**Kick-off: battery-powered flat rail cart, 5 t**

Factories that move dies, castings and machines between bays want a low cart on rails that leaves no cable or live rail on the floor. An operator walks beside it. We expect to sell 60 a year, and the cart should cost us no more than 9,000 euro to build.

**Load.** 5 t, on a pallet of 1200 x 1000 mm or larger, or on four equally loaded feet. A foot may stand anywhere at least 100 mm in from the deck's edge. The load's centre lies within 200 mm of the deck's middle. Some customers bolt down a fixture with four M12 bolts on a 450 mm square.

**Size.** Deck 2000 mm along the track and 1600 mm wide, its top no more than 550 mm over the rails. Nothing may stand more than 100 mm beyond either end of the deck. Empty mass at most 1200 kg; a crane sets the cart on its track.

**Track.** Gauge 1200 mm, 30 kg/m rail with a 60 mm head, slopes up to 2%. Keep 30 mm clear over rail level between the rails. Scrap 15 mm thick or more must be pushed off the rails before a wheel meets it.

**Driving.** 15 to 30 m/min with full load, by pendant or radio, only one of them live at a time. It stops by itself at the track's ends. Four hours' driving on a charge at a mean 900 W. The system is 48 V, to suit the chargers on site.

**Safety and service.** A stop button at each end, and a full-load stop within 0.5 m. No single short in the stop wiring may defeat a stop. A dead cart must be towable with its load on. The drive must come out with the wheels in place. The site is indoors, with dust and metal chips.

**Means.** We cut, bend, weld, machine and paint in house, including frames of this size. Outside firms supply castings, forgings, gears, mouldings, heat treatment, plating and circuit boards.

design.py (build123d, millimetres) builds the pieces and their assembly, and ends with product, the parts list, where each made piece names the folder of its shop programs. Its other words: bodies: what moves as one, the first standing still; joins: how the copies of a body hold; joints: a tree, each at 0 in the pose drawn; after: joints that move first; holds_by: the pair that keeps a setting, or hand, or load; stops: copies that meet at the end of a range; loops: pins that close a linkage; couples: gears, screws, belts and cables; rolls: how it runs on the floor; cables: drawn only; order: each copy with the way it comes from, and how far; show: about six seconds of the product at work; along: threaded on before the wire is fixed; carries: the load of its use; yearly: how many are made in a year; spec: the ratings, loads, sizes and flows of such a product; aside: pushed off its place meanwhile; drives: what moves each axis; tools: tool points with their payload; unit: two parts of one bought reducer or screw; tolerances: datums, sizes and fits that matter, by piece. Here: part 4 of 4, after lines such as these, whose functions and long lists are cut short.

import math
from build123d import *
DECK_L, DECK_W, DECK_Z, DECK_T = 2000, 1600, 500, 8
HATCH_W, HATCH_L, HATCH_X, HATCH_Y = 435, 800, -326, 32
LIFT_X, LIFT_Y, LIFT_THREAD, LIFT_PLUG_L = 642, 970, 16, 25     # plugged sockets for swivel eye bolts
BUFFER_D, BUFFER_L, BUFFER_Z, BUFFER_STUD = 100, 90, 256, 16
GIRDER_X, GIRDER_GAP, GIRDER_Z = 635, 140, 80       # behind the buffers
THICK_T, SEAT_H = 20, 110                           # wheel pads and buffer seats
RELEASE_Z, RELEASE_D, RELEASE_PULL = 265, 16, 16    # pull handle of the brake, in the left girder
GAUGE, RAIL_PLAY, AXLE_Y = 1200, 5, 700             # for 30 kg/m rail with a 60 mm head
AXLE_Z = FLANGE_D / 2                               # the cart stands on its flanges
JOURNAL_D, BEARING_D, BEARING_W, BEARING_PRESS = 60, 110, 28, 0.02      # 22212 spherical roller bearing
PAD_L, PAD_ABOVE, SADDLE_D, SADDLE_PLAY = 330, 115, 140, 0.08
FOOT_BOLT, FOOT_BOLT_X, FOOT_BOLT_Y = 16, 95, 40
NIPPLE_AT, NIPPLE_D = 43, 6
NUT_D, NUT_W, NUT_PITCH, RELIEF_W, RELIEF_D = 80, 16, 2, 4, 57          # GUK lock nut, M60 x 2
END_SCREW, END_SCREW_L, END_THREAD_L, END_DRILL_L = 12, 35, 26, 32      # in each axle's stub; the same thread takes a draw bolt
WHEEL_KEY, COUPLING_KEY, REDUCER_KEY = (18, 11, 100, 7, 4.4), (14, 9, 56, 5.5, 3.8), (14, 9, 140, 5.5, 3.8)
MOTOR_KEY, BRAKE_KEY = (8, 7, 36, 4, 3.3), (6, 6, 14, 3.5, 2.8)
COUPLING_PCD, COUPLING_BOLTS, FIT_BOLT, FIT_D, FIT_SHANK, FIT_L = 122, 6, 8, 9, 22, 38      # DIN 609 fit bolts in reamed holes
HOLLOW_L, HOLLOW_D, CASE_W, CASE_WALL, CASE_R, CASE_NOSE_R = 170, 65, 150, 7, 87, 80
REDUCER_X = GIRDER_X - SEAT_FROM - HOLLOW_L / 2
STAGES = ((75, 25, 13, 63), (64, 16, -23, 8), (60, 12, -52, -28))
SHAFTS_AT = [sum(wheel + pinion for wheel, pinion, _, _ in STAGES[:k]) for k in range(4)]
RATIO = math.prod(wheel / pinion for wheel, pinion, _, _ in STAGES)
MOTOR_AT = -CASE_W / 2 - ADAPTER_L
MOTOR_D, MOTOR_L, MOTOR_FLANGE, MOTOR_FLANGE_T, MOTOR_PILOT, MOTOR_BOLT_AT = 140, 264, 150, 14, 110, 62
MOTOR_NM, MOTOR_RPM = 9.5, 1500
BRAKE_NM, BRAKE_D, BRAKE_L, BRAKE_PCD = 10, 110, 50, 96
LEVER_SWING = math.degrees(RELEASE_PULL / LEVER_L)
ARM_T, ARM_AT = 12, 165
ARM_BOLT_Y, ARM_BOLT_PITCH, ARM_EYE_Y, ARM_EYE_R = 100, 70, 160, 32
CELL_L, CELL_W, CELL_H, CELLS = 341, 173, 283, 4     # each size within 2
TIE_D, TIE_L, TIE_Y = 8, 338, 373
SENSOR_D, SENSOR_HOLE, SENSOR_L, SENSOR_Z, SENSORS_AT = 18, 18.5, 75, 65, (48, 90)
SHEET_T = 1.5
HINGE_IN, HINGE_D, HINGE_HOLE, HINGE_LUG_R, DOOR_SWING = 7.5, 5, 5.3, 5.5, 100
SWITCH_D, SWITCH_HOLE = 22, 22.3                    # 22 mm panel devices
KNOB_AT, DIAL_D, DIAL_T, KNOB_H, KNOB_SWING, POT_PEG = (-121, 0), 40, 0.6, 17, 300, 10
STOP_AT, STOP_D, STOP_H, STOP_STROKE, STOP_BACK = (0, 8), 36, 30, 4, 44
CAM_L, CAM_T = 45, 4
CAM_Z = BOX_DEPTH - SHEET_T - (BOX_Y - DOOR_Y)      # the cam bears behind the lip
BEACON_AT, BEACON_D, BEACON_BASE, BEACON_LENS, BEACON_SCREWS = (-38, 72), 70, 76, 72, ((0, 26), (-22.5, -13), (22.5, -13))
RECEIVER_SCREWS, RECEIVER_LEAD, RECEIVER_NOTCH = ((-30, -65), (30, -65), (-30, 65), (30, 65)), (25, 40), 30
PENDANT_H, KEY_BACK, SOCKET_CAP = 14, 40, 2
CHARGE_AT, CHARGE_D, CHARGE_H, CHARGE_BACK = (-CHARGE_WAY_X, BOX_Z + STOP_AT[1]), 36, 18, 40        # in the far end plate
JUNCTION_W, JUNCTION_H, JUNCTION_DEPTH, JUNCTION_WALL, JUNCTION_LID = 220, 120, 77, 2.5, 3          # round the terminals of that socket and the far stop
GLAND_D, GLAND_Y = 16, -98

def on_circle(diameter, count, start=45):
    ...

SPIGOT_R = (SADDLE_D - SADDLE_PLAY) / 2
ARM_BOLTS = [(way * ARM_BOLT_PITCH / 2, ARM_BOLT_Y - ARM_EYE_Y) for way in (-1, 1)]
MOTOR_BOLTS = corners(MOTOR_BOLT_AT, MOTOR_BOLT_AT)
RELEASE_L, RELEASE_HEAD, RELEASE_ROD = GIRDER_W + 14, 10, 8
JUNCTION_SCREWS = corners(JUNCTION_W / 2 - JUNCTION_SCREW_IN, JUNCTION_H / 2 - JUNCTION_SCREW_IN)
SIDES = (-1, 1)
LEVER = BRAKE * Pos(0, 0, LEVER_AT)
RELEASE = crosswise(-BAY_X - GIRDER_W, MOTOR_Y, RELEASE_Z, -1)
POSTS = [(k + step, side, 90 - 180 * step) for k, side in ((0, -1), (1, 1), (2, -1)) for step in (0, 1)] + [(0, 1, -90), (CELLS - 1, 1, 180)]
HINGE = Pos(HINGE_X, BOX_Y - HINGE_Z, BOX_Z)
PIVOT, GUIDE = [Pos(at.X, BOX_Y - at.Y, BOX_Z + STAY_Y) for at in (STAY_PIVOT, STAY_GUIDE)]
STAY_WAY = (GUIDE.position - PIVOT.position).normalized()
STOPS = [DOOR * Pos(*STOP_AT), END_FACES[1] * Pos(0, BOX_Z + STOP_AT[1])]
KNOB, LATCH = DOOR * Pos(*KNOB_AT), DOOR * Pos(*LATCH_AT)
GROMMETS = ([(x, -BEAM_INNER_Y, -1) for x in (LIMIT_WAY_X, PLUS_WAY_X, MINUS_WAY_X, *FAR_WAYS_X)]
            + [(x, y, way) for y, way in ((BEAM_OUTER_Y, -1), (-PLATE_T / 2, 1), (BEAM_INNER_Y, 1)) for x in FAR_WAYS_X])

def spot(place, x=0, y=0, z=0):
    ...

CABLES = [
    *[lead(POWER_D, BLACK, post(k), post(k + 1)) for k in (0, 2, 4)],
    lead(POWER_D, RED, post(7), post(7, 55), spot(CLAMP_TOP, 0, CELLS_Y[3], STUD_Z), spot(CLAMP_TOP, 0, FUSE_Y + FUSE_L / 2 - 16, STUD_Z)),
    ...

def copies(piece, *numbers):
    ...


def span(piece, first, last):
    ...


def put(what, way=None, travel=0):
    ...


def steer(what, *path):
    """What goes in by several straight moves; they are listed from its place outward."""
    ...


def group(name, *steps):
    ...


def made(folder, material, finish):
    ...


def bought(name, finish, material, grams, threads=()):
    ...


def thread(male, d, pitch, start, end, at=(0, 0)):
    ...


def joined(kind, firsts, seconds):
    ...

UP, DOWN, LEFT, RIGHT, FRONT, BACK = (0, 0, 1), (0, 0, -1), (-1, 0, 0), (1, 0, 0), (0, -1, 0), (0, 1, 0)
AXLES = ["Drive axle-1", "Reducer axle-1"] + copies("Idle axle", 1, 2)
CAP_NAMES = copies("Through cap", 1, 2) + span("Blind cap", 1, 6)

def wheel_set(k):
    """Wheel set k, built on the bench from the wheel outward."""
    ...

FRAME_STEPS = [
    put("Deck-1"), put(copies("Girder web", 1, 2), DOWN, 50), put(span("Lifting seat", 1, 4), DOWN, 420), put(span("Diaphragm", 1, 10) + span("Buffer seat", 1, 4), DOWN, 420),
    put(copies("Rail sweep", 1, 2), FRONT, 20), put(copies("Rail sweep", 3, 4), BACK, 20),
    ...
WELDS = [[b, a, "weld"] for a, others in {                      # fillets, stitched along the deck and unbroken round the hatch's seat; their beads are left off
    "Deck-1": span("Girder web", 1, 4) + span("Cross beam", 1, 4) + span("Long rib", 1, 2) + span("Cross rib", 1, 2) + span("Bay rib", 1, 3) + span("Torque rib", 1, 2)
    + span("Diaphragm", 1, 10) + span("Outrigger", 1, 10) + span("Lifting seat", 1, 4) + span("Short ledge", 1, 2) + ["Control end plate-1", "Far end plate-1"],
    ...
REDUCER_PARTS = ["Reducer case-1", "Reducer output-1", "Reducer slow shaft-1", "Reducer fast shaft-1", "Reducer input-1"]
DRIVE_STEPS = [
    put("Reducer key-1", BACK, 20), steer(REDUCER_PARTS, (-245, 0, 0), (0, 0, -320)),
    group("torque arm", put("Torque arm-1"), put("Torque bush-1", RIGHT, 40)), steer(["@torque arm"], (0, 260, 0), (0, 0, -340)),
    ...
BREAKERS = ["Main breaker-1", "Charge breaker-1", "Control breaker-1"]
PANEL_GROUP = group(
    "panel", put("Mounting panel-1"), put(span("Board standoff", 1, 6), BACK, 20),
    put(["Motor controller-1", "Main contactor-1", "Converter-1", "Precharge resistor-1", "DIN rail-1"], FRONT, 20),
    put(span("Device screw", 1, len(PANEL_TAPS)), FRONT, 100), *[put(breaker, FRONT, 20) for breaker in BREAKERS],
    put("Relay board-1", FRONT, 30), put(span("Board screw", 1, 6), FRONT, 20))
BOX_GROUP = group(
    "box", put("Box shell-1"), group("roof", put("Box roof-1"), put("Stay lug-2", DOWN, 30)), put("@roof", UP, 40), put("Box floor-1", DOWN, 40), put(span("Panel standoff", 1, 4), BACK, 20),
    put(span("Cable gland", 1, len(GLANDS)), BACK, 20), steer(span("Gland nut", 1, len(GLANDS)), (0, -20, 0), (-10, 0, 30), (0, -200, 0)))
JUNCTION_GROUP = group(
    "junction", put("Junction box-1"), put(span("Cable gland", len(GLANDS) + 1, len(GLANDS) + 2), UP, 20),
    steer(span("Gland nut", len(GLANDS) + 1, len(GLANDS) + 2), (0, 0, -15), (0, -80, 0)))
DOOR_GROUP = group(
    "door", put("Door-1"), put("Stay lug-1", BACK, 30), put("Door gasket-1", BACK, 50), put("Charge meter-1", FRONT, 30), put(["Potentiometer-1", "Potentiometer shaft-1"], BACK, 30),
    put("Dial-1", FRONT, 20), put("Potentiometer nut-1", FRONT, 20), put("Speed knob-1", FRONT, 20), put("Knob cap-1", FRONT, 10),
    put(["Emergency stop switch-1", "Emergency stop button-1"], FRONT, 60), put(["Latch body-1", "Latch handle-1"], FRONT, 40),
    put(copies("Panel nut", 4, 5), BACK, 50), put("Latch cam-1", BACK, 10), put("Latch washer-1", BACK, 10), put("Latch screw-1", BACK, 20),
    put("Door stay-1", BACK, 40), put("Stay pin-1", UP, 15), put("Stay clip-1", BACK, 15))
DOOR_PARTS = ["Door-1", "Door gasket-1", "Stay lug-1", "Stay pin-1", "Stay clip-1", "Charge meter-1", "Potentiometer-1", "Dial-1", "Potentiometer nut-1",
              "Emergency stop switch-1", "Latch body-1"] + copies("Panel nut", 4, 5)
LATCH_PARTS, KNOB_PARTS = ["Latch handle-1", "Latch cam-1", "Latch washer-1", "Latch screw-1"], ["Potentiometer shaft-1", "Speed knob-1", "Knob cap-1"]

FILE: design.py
STEEL, YELLOW, BOX_GREY, BRIGHT = "mild steel S235", "#f2b705 paint", "#c4c1b4 paint", "zinc steel"
REDUCER_NAME = "shaft-mounted three-stage helical gear reducer 60:1, 1200 N m, hollow shaft 50"
MOTOR_NAME = "permanent-magnet DC traction motor 48 V 1.5 kW 1500 rpm 9.5 N m, IP54, with suppression capacitors and a 130 C thermal switch"
BRAKE_NAME = f"spring-applied brake {BRAKE_NM} N m, 48 V 25 W, with hand release, its switch and a brake-lifted switch"
GEAR_HALF_NAME = "flexible half of a crowned gear coupling, 1400 N m, bore 45, greased and sealed"
RELEASE_NAME = "twist-lock pull handle for a 3 mm wire rope, M16 guide tube"
BEARING_NAME = "spherical roller bearing 22212, 60 x 110 x 28"
STOP_NAME, POT_NAME, LATCH_NAME = "emergency stop button 22 mm, latching, 2 NC, 24 V 3 A", "potentiometer 5k, 24 mm, 300 degrees", "quarter-turn cabinet latch"
BEACON_NAME, RADIO_NAME = "LED sounder beacon 24 V 5 W", "radio remote receiver 24 V 3 W, two stop relays and three command relays, with outside aerial"
DRIVE_AT = [0, -AXLE_Y, AXLE_Z]
PAYLOAD_KG, PEAK_NM = 5000, 900

product = {
    "name": "Battery rail transfer cart, 5 t",
    "yearly": 60,
    "pieces": {
        **{name: made(name.lower().replace(" ", "_"), STEEL, YELLOW) for name in (
            "Deck", "Hatch", "Hatch rib", "Control end plate", "Far end plate", "Girder web", "Girder sole", "Diaphragm", "Nose plate", "Buffer seat", "Lifting seat",
            "Rail sweep", "Towing eye", "Wheel pad", "Cross beam", "Long rib", "Cross rib", "Bay rib", "Torque rib", "Outrigger", "Long ledge", "Short ledge", "Box hanger",
            "Cable bridge", "Sensor bracket", "Tray strap", "Battery tray", "Tray divider")},
        "Battery clamp": made("battery_clamp", STEEL, "black paint"),
        "Battery mat": made("battery_mat", "rubber EPDM", "black rubber"),
        "Torque arm": made("torque_arm", STEEL, "dark grey paint"),
        "End washer": made("end_washer", STEEL, BRIGHT),
        "Wheel": made("wheel", "alloy steel 42CrMo4", "dark grey paint"),
        "Drive axle": made("drive_axle", "alloy steel 42CrMo4", "steel"),
        "Reducer axle": made("reducer_axle", "alloy steel 42CrMo4", "steel"),
        "Idle axle": made("idle_axle", "alloy steel 42CrMo4", "steel"),
        "Spacer": made("spacer", "steel C45", "steel"),
        "Line shaft": made("line_shaft", "steel C45", "steel"),
        "Bearing housing": made("bearing_housing", "ductile iron", "dark grey paint"),
        "Blind cap": made("blind_cap", "ductile iron", "dark grey paint"),
        "Through cap": made("through_cap", "ductile iron", "dark grey paint"),
        "Box shell": made("box_shell", "steel DC01", BOX_GREY),
        "Box roof": made("box_roof", "steel DC01", BOX_GREY),
        "Box floor": made("box_floor", "steel DC01", BOX_GREY),
        "Door": made("door", "steel DC01", BOX_GREY),
        "Door gasket": made("door_gasket", "foam", "black foam"),
        "Stay lug": made("stay_lug", STEEL, BOX_GREY),
        "Door stay": made("door_stay", "stainless steel 304", "stainless steel"),
        "Hinge rod": made("hinge_rod", "stainless steel 303", "stainless steel"),
        "Mounting panel": made("mounting_panel", STEEL, BRIGHT),
        "Relay board": made("relay_board", "FR4", "green plastic"),

        # Screws in steel and iron go in with medium thread lock; nuts on bolts and rods have nylon inserts.
        **{name: {"bought": size} for name, size in {
            "Hatch screw": "ISO10642 M6x16", "End screw": f"ISO10642 M{END_SCREW}x{END_SCREW_L}", "Lid screw": "ISO7045 M4x10",
            "Cap screw": "ISO4017 M8x25", "Housing bolt": "ISO4017 M16x40", "Housing washer": "ISO7089 M16",
            "Coupling nut": "ISO7040 M8", "Release nut": "ISO4035 M16x1.5", "Motor screw": "ISO4762 M10x30", "Brake screw": "ISO4762 M6x60",
            "Arm bolt": "ISO4017 M12x35", "Torque pin": "ISO4017 M16x70", "Torque nut": "ISO7040 M16", "Tie rod": f"ROD M8x{TIE_L}", "Tie nut": "ISO7040 M8",
            "Clamp screw": "ISO4762 M6x12", "Box screw": "ISO4762 M6x10", "Panel standoff": "STANDOFF M4x10", "Board standoff": "STANDOFF M3x10",
            "Panel screw": "ISO7045 M4x10", "Device screw": "ISO7045 M4x8", "Side screw": "ISO7045 M4x10", "Latch screw": "ISO7045 M4x10", "Board screw": "ISO7045 M3x6",
            "Cable gland": "GLAND M16", "Hinge washer": "NYLON M5", "Hinge clip": "DIN6799 3.2", "Stay clip": "DIN6799 3.2", "Potentiometer nut": "ISO4035 M8x0.75"}.items()},
        **{name: bought(f"parallel key DIN 6885 A {key[0]} x {key[1]} x {key[2]}", "steel", "steel C45", round(math.prod(key[:3]) * 0.0075)) for name, key in {
            "Wheel key": WHEEL_KEY, "Coupling key": COUPLING_KEY, "Reducer key": REDUCER_KEY, "Motor key": MOTOR_KEY, "Brake key": BRAKE_KEY}.items()},
        "Lifting plug": {"bought": f"ISO4026 M{LIFT_THREAD}x{LIFT_PLUG_L}", "finish": YELLOW},
        "Coupling bolt": bought(f"hexagon fit bolt DIN 609 M{FIT_BOLT} x {FIT_L}, 8.8", "blackened steel", "steel", 22, [thread(True, FIT_BOLT, 1.25, -FIT_SHANK, -FIT_L)]),
        "Rigid half": bought("rigid half of a gear coupling, 1400 N m, bore 45 H7, recessed for an end washer", "blackened steel", "steel C45", 2450),
        "Gear hub": bought(GEAR_HALF_NAME, "blackened steel", "steel C45", 1350),
        "Gear sleeve": bought(GEAR_HALF_NAME, "blackened steel", "steel C45", 1750),
        "Buffer": bought("polyurethane crane buffer 100 x 90, M16 stud", "#d8210f plastic", "TPU", 650, [thread(True, BUFFER_STUD, 2, 0, -30)]),
        "Hazard tape": bought("self-adhesive reflective tape, 50 wide", "#f5bd10 plastic", "PVC", 30),
        "Bearing inner ring": bought(BEARING_NAME, "steel", "bearing steel 100Cr6", 700),
        "Bearing outer ring": bought(BEARING_NAME, "steel", "bearing steel 100Cr6", 450),
        "Locating ring": bought("shim ring DIN 988, 90 x 110 x 2", "steel", "steel", 49),
        "Lock nut": bought("self-locking shaft nut GUK M60 x 2 with nylon ring", "steel", "steel", 220, [thread(False, JOURNAL_D, NUT_PITCH, 0, NUT_W)]),
        "Hub seal": bought("radial shaft lip seal 72 x 100 x 10", "black rubber", "rubber NBR", 55),
        "Cap seal": bought("radial shaft lip seal 55 x 72 x 8", "black rubber", "rubber NBR", 25),
        "Grease nipple": bought("grease nipple DIN 71412 A, M6 x 1", BRIGHT, "steel", 4, [thread(True, NIPPLE_D, 1, 0, -6)]),
        "Angled nipple": bought("grease nipple DIN 71412 C, 90 degrees, M6 x 1", BRIGHT, "steel", 8, [thread(True, NIPPLE_D, 1, 0, -6)]),
        "Reducer case": bought(REDUCER_NAME, "#3a3d40 paint", "cast iron", 30000,
                               [thread(False, 10, 1.5, MOTOR_AT, MOTOR_AT + 18, (SHAFTS_AT[3] + x, y)) for x, y in MOTOR_BOLTS]
                               + [thread(False, 12, 1.75, -CASE_W / 2, 30 - CASE_W / 2, (ARM_AT + x, ARM_EYE_Y + y)) for x, y in ARM_BOLTS]),
        "Reducer output": bought(REDUCER_NAME, "steel", "steel", 7200),
        "Reducer slow shaft": bought(REDUCER_NAME, "steel", "steel", 4200),
        "Reducer fast shaft": bought(REDUCER_NAME, "steel", "steel", 2600),
        "Reducer input": bought(REDUCER_NAME, "steel", "steel", 800),
        "Motor stator": bought(MOTOR_NAME, "black paint", "steel", 17000, [thread(False, 6, 1, -MOTOR_L, 14 - MOTOR_L, at) for at in on_circle(BRAKE_PCD, 3, 30)]),
        "Motor armature": bought(MOTOR_NAME, "steel", "steel", 9000),
        "Brake magnet": bought(BRAKE_NAME, BRIGHT, "steel", 2500),
        "Brake disc": bought(BRAKE_NAME, "dark grey paint", "steel", 300),
        "Brake lever": bought(BRAKE_NAME, BRIGHT, "steel", 130),
        "Release guide": bought(RELEASE_NAME, BRIGHT, "steel", 220, [thread(True, RELEASE_D, 1.5, 0, -RELEASE_L)]),
        "Release handle": bought(RELEASE_NAME, "#d0100c plastic", "steel", 100),
        "Torque bush": bought("rubber-metal bush 16 x 40 x 32", "steel", "steel", 120),
        "Battery": bought("sealed lead-acid traction battery 12 V 130 Ah, with handles", "#2f7d3c plastic", "ABS", 41000),
        "Terminal boot": bought("insulating boot for a battery post", "black rubber", "rubber EPDM", 10),
        "Main fuse": bought("ANL fuse 100 A 80 V in a covered holder", "black plastic", "PC", 180),
        "Limit switch": bought("inductive limit switch M18, two-wire NC, 24 V 200 mA", "chrome", "brass", 80, [thread(True, SENSOR_D, 1, 8, SENSOR_L - 8)]),
        "Limit switch nut": bought("sensor nut M18 x 1", "chrome", "brass", 8, [thread(False, SENSOR_D, 1, 0, 4)]),
        "Grommet": bought("cable grommet for a 25 mm hole in 6 mm plate", "black rubber", "rubber EPDM", 3),
        "Gland nut": bought("gland lock nut M16 x 1.5", "grey plastic", "PA6", 2, [thread(False, GLAND_D, 1.5, 0, 5)]),
        "Motor controller": bought("reversing PWM motor controller 48 V 100 A with enable input, brake output and brake feedback input", "aluminium", "aluminium", 1100),
        "Main contactor": bought("DC contactor 48 V 100 A, coil 24 V 8 W, with mirror contact and M8 studs", "black plastic", "PA6-GF30", 450),
        "Converter": bought("DC-DC converter 48 V to 24 V, 3 A", "aluminium", "aluminium", 110),
        "Precharge resistor": bought("aluminium-housed resistor 100 ohm 30 W", "aluminium", "aluminium", 30),
        "DIN rail": bought("DIN rail 35 x 7.5", BRIGHT, "steel", 17),
        "Main breaker": bought("DC circuit breaker 63 A 60 V, main switch", "white plastic", "PA6", 130),
        "Charge breaker": bought("DC circuit breaker 20 A 60 V, both poles in one module", "white plastic", "PA6", 120),
        "Control breaker": bought("DC circuit breaker 4 A 60 V", "white plastic", "PA6", 110),
        "Beacon base": bought(BEACON_NAME, "white plastic", "ABS", 200,
                              [thread(False, 4, 0.7, 0, 10, at) for at in BEACON_SCREWS] + [thread(True, BEACON_D - 6, 1.5, BEACON_BASE, BEACON_BASE + 6)]),
        "Beacon lamp": bought(BEACON_NAME, "#c8160c plastic", "PC", 45, [thread(False, BEACON_D - 6, 1.5, 0, 6)]),
        "Radio receiver": bought(RADIO_NAME, "dark grey plastic", "PA6-GF30", 420, [thread(False, 4, 0.7, 0, 10, at) for at in RECEIVER_SCREWS]),
        "Receiver lid": bought(RADIO_NAME, "#4f8fdc plastic", "PA6-GF30", 80),
        "Pendant socket": bought("pendant socket, 8 poles, M22", "chrome", "zinc", 35, [thread(True, SWITCH_D, 1, 0, -14), thread(True, SWITCH_D, 1, 3, PENDANT_H)]),
        "Pendant socket cap": bought("screw-on bridging plug for the M22 socket, which joins its stop poles", "chrome", "zinc", 18, [thread(False, SWITCH_D, 1, 4, PENDANT_H)]),
        "Key switch": bought("key switch 22 mm, pendant - off - radio, three contacts, 48 V 5 A, with its key", "chrome", "zinc", 70, [thread(True, SWITCH_D, 1, 0, -12)]),
        "Charging socket": bought("charging socket 48 V 25 A with shrouded contacts and two interlock contacts, M36", "black plastic", "PA6-GF30", 60,
                                  [thread(True, CHARGE_D, 1.5, 0, -14), thread(True, CHARGE_D, 1.5, 3, CHARGE_H)]),
        "Charging socket cap": bought("screw cap for an M36 socket", "black plastic", "PA6", 10, [thread(False, CHARGE_D, 1.5, 4, CHARGE_H)]),
        "Charging socket nut": bought("panel nut M36 x 1.5", "black plastic", "PA6", 5, [thread(False, CHARGE_D, 1.5, 0, 5)]),
        "Junction box": bought(f"die-cast junction box {JUNCTION_W} x {JUNCTION_H} x {JUNCTION_DEPTH + JUNCTION_LID}, supplied drilled", "grey paint", "aluminium", 720,
                               [thread(False, 4, 0.7, JUNCTION_DEPTH, JUNCTION_DEPTH - 12, at) for at in JUNCTION_SCREWS]),
        "Junction lid": bought("lid of the junction box, with its gasket", "grey paint", "aluminium", 215),
        "Panel nut": bought("panel nut M22 x 1", "chrome", "brass", 6, [thread(False, SWITCH_D, 1, 0, 4)]),
        "Charge meter": bought("snap-in battery charge meter 48 V 0.2 W", "#6d6a62 plastic", "ABS", 22),
        "Potentiometer": bought(POT_NAME, BRIGHT, "steel", 22, [thread(True, 8, 0.75, -SHEET_T, 5.5)]),
        "Potentiometer shaft": bought(POT_NAME, "steel", "brass", 5),
        "Dial": bought("dial plate 40 mm", "black paint", "aluminium", 2),
        "Speed knob": bought("skirted knob 27 mm for a splined 6 mm shaft", "black plastic", "ABS", 6),
        "Knob cap": bought("knob cap 15 mm", "aluminium", "aluminium", 1),
        "Emergency stop switch": bought(STOP_NAME, "chrome", "zinc", 55, [thread(True, SWITCH_D, 1, 0, -20)]),
        "Emergency stop button": bought(STOP_NAME, "#d0100c plastic", "PC", 12),
        "Latch body": bought(LATCH_NAME, "chrome", "zinc", 90, [thread(True, SWITCH_D, 1, 0, CAM_Z + 0.5)]),
        "Latch handle": bought(LATCH_NAME, "chrome", "zinc", 40, [thread(False, 4, 0.7, CAM_Z - CAM_T + 0.2, CAM_Z - CAM_T + 12.2)]),
        "Stay pin": bought("grooved clevis pin, 5 mm, 6.4 grip", BRIGHT, "steel", 2),
        "Latch washer": bought("wide washer ISO 7093 M4, 4.3 x 12 x 1", BRIGHT, "steel", 1),
        "Latch cam": bought("ramped latch cam, 45 long, for an 8 mm square", BRIGHT, "steel", 24),
    },
    "bodies": {
        "frame": ["Deck-1"],
        "drive axle": ["Line shaft-1", "Reducer key-1", "Reducer output-1"] + AXLES[:2] + span("Coupling key", 1, 4) + span("Coupling bolt", 1, 2 * COUPLING_BOLTS)
        + span("Coupling nut", 1, 2 * COUPLING_BOLTS) + [f"{piece}-{k}" for piece in ("Rigid half", "End washer", "End screw", "Gear hub", "Gear sleeve", "Wheel", "Wheel key", "Spacer") for k in (1, 2)]
        + copies("Bearing inner ring", 1, 2, 5, 6) + copies("Lock nut", 1, 2, 5, 6),
        **{body: [AXLES[k - 1], f"Wheel-{k}", f"Wheel key-{k}", f"Spacer-{k}"] + copies("Bearing inner ring", k, k + 4) + copies("Lock nut", k, k + 4)
           for k, body in ((3, "left idle wheel"), (4, "right idle wheel"))},
        "slow shaft": ["Reducer slow shaft-1"],
        "fast shaft": ["Reducer fast shaft-1"],
        "motor rotor": ["Motor armature-1", "Motor key-1", "Reducer input-1", "Brake disc-1", "Brake key-1"],
        "brake lever": ["Brake lever-1"],
        "brake release": ["Release handle-1"],
        "door": DOOR_PARTS,
        "door stay": ["Door stay-1"],
        "latch": LATCH_PARTS,
        "speed knob": KNOB_PARTS,
        "door stop": ["Emergency stop button-1"],
        "far stop": ["Emergency stop button-2"],
    },
    "joins": WELDS + joined("press", span("Wheel", 1, 4), AXLES) + joined("press", span("Bearing inner ring", 1, 8), AXLES * 2)
    + joined("press", span("Hub seal", 1, 8), span("Bearing housing", 1, 8)) + joined("press", span("Cap seal", 1, 2), CAP_NAMES)
    + joined("press", span("Gear hub", 1, 2), ["Line shaft-1"] * 2)
    + joined("rests", span("Battery", 1, CELLS), span("Battery mat", 1, CELLS))      # each in its pocket; the clamp bar draws it down on the rubber
    + joined("press", span("Terminal boot", 1, len(POSTS)), [f"Battery-{k + 1}" for k, _, _ in POSTS])
    # The standoffs are self-clinching, and are drawn as plain sleeves without their heads
    + joined("press", span("Panel standoff", 1, 4), ["Box shell-1"] * 4) + joined("press", span("Board standoff", 1, 6), ["Mounting panel-1"] * 6)
    + joined("snap", span("Grommet", 1, len(GROMMETS)), copies("Cross beam", 2, 2, 2, 2, 2, 4, 4) + copies("Cross rib", 1, 1) + copies("Cross beam", 3, 3))
    + joined("snap", BREAKERS + ["Charge meter-1"], ["DIN rail-1"] * 3 + ["Door-1"])
    + joined("snap", span("Hinge clip", 1, 2) + span("Stay clip", 1, 2), ["Hinge rod-1"] * 2 + span("Stay pin", 1, 2))
    + joined("glue", span("Hazard tape", 1, 2) + ["Door gasket-1", "Knob cap-1"] + span("Battery mat", 1, CELLS),
             ["Control end plate-1", "Far end plate-1", "Door-1", "Speed knob-1"] + ["Battery tray-1"] * CELLS)
    + [["Torque bush-1", "Torque arm-1", "press"], ["Speed knob-1", "Potentiometer shaft-1", "press"]],
    "joints": [
        {"name": "drive axle", "type": "hinge", "on": "frame", "moves": "drive axle", "at": DRIVE_AT, "axis": RIGHT},
        *[{"name": body, "type": "hinge", "on": "frame", "moves": body, "at": [side * GIRDER_X, AXLE_Y, AXLE_Z], "axis": RIGHT}
          for side, body in zip(SIDES, ("left idle wheel", "right idle wheel"))],
        *[{"name": body, "type": "hinge", "on": "frame", "moves": body, "at": [REDUCER_X, at - AXLE_Y, AXLE_Z], "axis": RIGHT}
          for at, body in zip(SHAFTS_AT[1:], ("slow shaft", "fast shaft", "motor rotor"))],
        {"name": "brake release", "type": "slide", "on": "frame", "moves": "brake release", "at": spot(RELEASE), "axis": LEFT, "range": [0, RELEASE_PULL],
         "holds_by": ["Release handle-1", "Release guide-1"]},
        {"name": "brake lever", "type": "hinge", "on": "frame", "moves": "brake lever", "at": spot(LEVER), "axis": FRONT, "range": [0, LEVER_SWING]},
        {"name": "door", "type": "hinge", "on": "frame", "moves": "door", "at": spot(HINGE), "axis": DOWN, "range": [0, DOOR_SWING], "after": {"latch": 90}},
        {"name": "door stay", "type": "hinge", "on": "door", "moves": "door stay", "at": spot(PIVOT), "axis": UP},
        {"name": "latch", "type": "hinge", "on": "door", "moves": "latch", "at": spot(LATCH), "axis": BACK, "range": [0, 90], "holds_by": ["Latch handle-1", "Latch body-1"]},
        {"name": "speed knob", "type": "hinge", "on": "door", "moves": "speed knob", "at": spot(KNOB), "axis": BACK, "range": [-KNOB_SWING / 2, KNOB_SWING / 2],
         "holds_by": ["Potentiometer shaft-1", "Potentiometer-1"]},
        *[{"name": body, "type": "slide", "on": on, "moves": body, "at": spot(STOPS[k]), "axis": way, "range": [0, STOP_STROKE],
           "holds_by": [f"Emergency stop button-{k + 1}", f"Emergency stop switch-{k + 1}"]} for k, (body, on, way) in enumerate((("door stop", "door", BACK), ("far stop", "frame", FRONT)))],
    ],
    "loops": [{"between": ["door stay", "frame"], "type": "slot", "at": spot(GUIDE), "axis": UP, "along": STAY_WAY}],
    "stops": [{"joint": "door", "at": DOOR_SWING, "between": ["Door stay-1", "Stay pin-2"]}],
    "couples": [{"follows": follows, "drive": drive, "ratio": -wheel_r / pinion_r, "between": [REDUCER_PARTS[k + 2], REDUCER_PARTS[k + 1]], "unit": True}
                for k, (follows, drive, (wheel_r, pinion_r, _, _)) in enumerate(zip(("slow shaft", "fast shaft", "motor rotor"), ("drive axle", "slow shaft", "fast shaft"), STAGES))]
    + [{"follows": "brake lever", "drive": "brake release", "ratio": LEVER_SWING / RELEASE_PULL, "cable": True}],
    "rolls": {"along": BACK, "driven_by": "drive axle",
              "wheels": [["drive axle", "Wheel-1"], ["drive axle", "Wheel-2"], ["left idle wheel", "Wheel-3"], ["right idle wheel", "Wheel-4"]]},
    # 0.93 through three helical stages; the controller holds the current to 70 A.
    "drives": [{"joint": "drive axle", "by": ["Motor stator-1", "Motor armature-1"], "rated": round(MOTOR_NM * RATIO * 0.93), "peak": PEAK_NM,
                "speed": 6 * MOTOR_RPM / RATIO, "brake": True}],
    "tools": [{"on": "Deck-1", "at": [0, 0, DECK_Z], "payload_kg": PAYLOAD_KG}],
    "carries": [{"on": ["Deck-1"], "newtons": round(PAYLOAD_KG * 9.81)}],
    "cables": CABLES,                               # the ties on the bridge, and the plugs or lugs of most leads, are left off
    "order": [
        *FRAME_STEPS,
        *[step for k in range(1, 5) for step in (wheel_set(k), put(f"@wheel set {k}", DOWN, 250))],
        *[put([f"{piece}-{4 * n - k}" for n in housings for k in range(4)], way, 45)
          for piece in ("Housing washer", "Housing bolt") for housings, way in (((1, 3, 6, 8), RIGHT), ((2, 4, 5, 7), LEFT))],
        *DRIVE_STEPS,
        put(span("Grommet", 1, 7), BACK, 20), put(span("Grommet", 8, 11), FRONT, 20),
        steer(copies("Limit switch nut", 1, 2), (0, 0, 10), (0, -60, 0), (0, 0, -150)), put(copies("Limit switch", 1, 2), DOWN, 80), put(copies("Limit switch nut", 3, 4), DOWN, 50),
        BOX_GROUP, put("@box", FRONT, 230), put(span("Box screw", 1, 4), FRONT, 200),
        put(["Beacon base-1", "Beacon lamp-1"], LEFT, 30), put(["Radio receiver-1", "Receiver lid-1"], RIGHT, 30),
        steer(span("Side screw", 1, 3), (40, 0, 0), (0, -200, 0)), steer(span("Side screw", 4, 7), (-40, 0, 0), (0, -200, 0)),
        PANEL_GROUP, steer(["@panel"], (0, -30, 0), (0, 0, -5), (0, -170, 0)), put(span("Panel screw", 1, 4), FRONT, 200),
        put(["Pendant socket-1", "Key switch-1"], LEFT, 50), steer(copies("Panel nut", 1, 2), (45, 0, 0), (0, -100, 0)), put("Pendant socket cap-1", LEFT, 20),
        put(["Charging socket-1", "Emergency stop switch-2", "Emergency stop button-2"], BACK, 60), JUNCTION_GROUP, steer(["@junction"], (0, -50, 0), (0, 0, -320)),
        steer(["Charging socket nut-1", "Panel nut-3"], (0, -100, 0), (0, 0, -270)), put("Charging socket cap-1", BACK, 20),
        steer(["Junction lid-1"], (0, -10, 0), (0, 0, -300)), steer(span("Lid screw", 1, 4), (0, -20, 0), (0, 0, -280)),
        put("Hinge washer-1", FRONT, 20), DOOR_GROUP, steer(["@door"], (-14, 0, 0), (0, -80, 0)),     # the cam hooks behind the lip
        put("Hinge rod-1", UP, 260), put(copies("Hinge clip", 1, 2), FRONT, 15),
        *[{**step, "aside": {part: [-500, -300, 0] for part in DOOR_PARTS + LATCH_PARTS + KNOB_PARTS + ["Emergency stop button-1"]}}
          for step in (steer(["Stay pin-2"], (0, 0, -14), (0, -100, 0)), steer(["Stay clip-2"], (0, 25, 0), (0, 0, -20), (0, -125, 0)))],
        put(span("Battery mat", 1, CELLS), UP, 460), put(span("Battery", 1, CELLS), UP, 460), put(span("Terminal boot", 1, len(POSTS)), UP, 150),
        put(copies("Tie nut", 2, 5), UP, 460), put(copies("Tie rod", 1, 2), UP, 460),
        put(copies("Tie nut", 1, 4), DOWN, 30),
        group("clamp", put("Battery clamp-1"), put("Main fuse-1", UP, 20), put(span("Clamp screw", 1, 2), UP, 70)),
        put("@clamp", UP, 150), put(copies("Tie nut", 3, 6), UP, 150),
        group("hatch", put("Hatch-1"), put(span("Hatch rib", 1, 3), DOWN, 20)), put("@hatch", UP, 80), put(span("Hatch screw", 1, 4) + span("Lifting plug", 1, 4), UP, 30),
        put(copies("Buffer", 1, 2) + ["Hazard tape-1"], FRONT, 40), put(copies("Buffer", 3, 4) + ["Hazard tape-2"], BACK, 40),
    ],
    "show": [{"move": {"speed knob": KNOB_SWING / 2}, "light": True, "seconds": 0.6}, {"move": {"drive axle": 360}, "seconds": 2.6},
             {"move": {"drive axle": 0}, "seconds": 2.6}, {"move": {"door stop": STOP_STROKE}, "light": False, "seconds": 0.4}],
    # The pads' faces and saddles are placed from one datum on the welded frame; the housings' spigots are turned with their bores.
    "tolerances": {
        "Wheel pad": {"general": "ISO 2768-mK", "datums": [[FOOT_BOLT_X, 0, THICK_T], [0, SADDLE_D / 2, THICK_T / 2]],
                      "features": [{"at": [0, SADDLE_D / 2, THICK_T / 2], "size": "H8", "position": 0.05}, {"at": [FOOT_BOLT_X, 0, THICK_T], "place": 0.1}]},
        "Bearing housing": {"features": [{"at": [0, SPIGOT_R, -THICK_T / 2], "size": "h8", "position": 0.05}]}},
    "spec": {"size": [DECK_W, None, DECK_Z], "grams": 1_120_000, "volts": 48, "watts": 900, "run_hours": 4, "mates": [["Lifting seat-1", f"M{LIFT_THREAD}"]],
             "loads": [*[{"on": "Hatch-1", "newtons": round(PAYLOAD_KG * 9.81 / 4), "way": DOWN, "at": [HATCH_X, HATCH_Y + y, DECK_Z]} for y in (0, HATCH_L / 2 - 80)],
                       {"joint": "drive axle", "newton_metres": PEAK_NM}]},
}
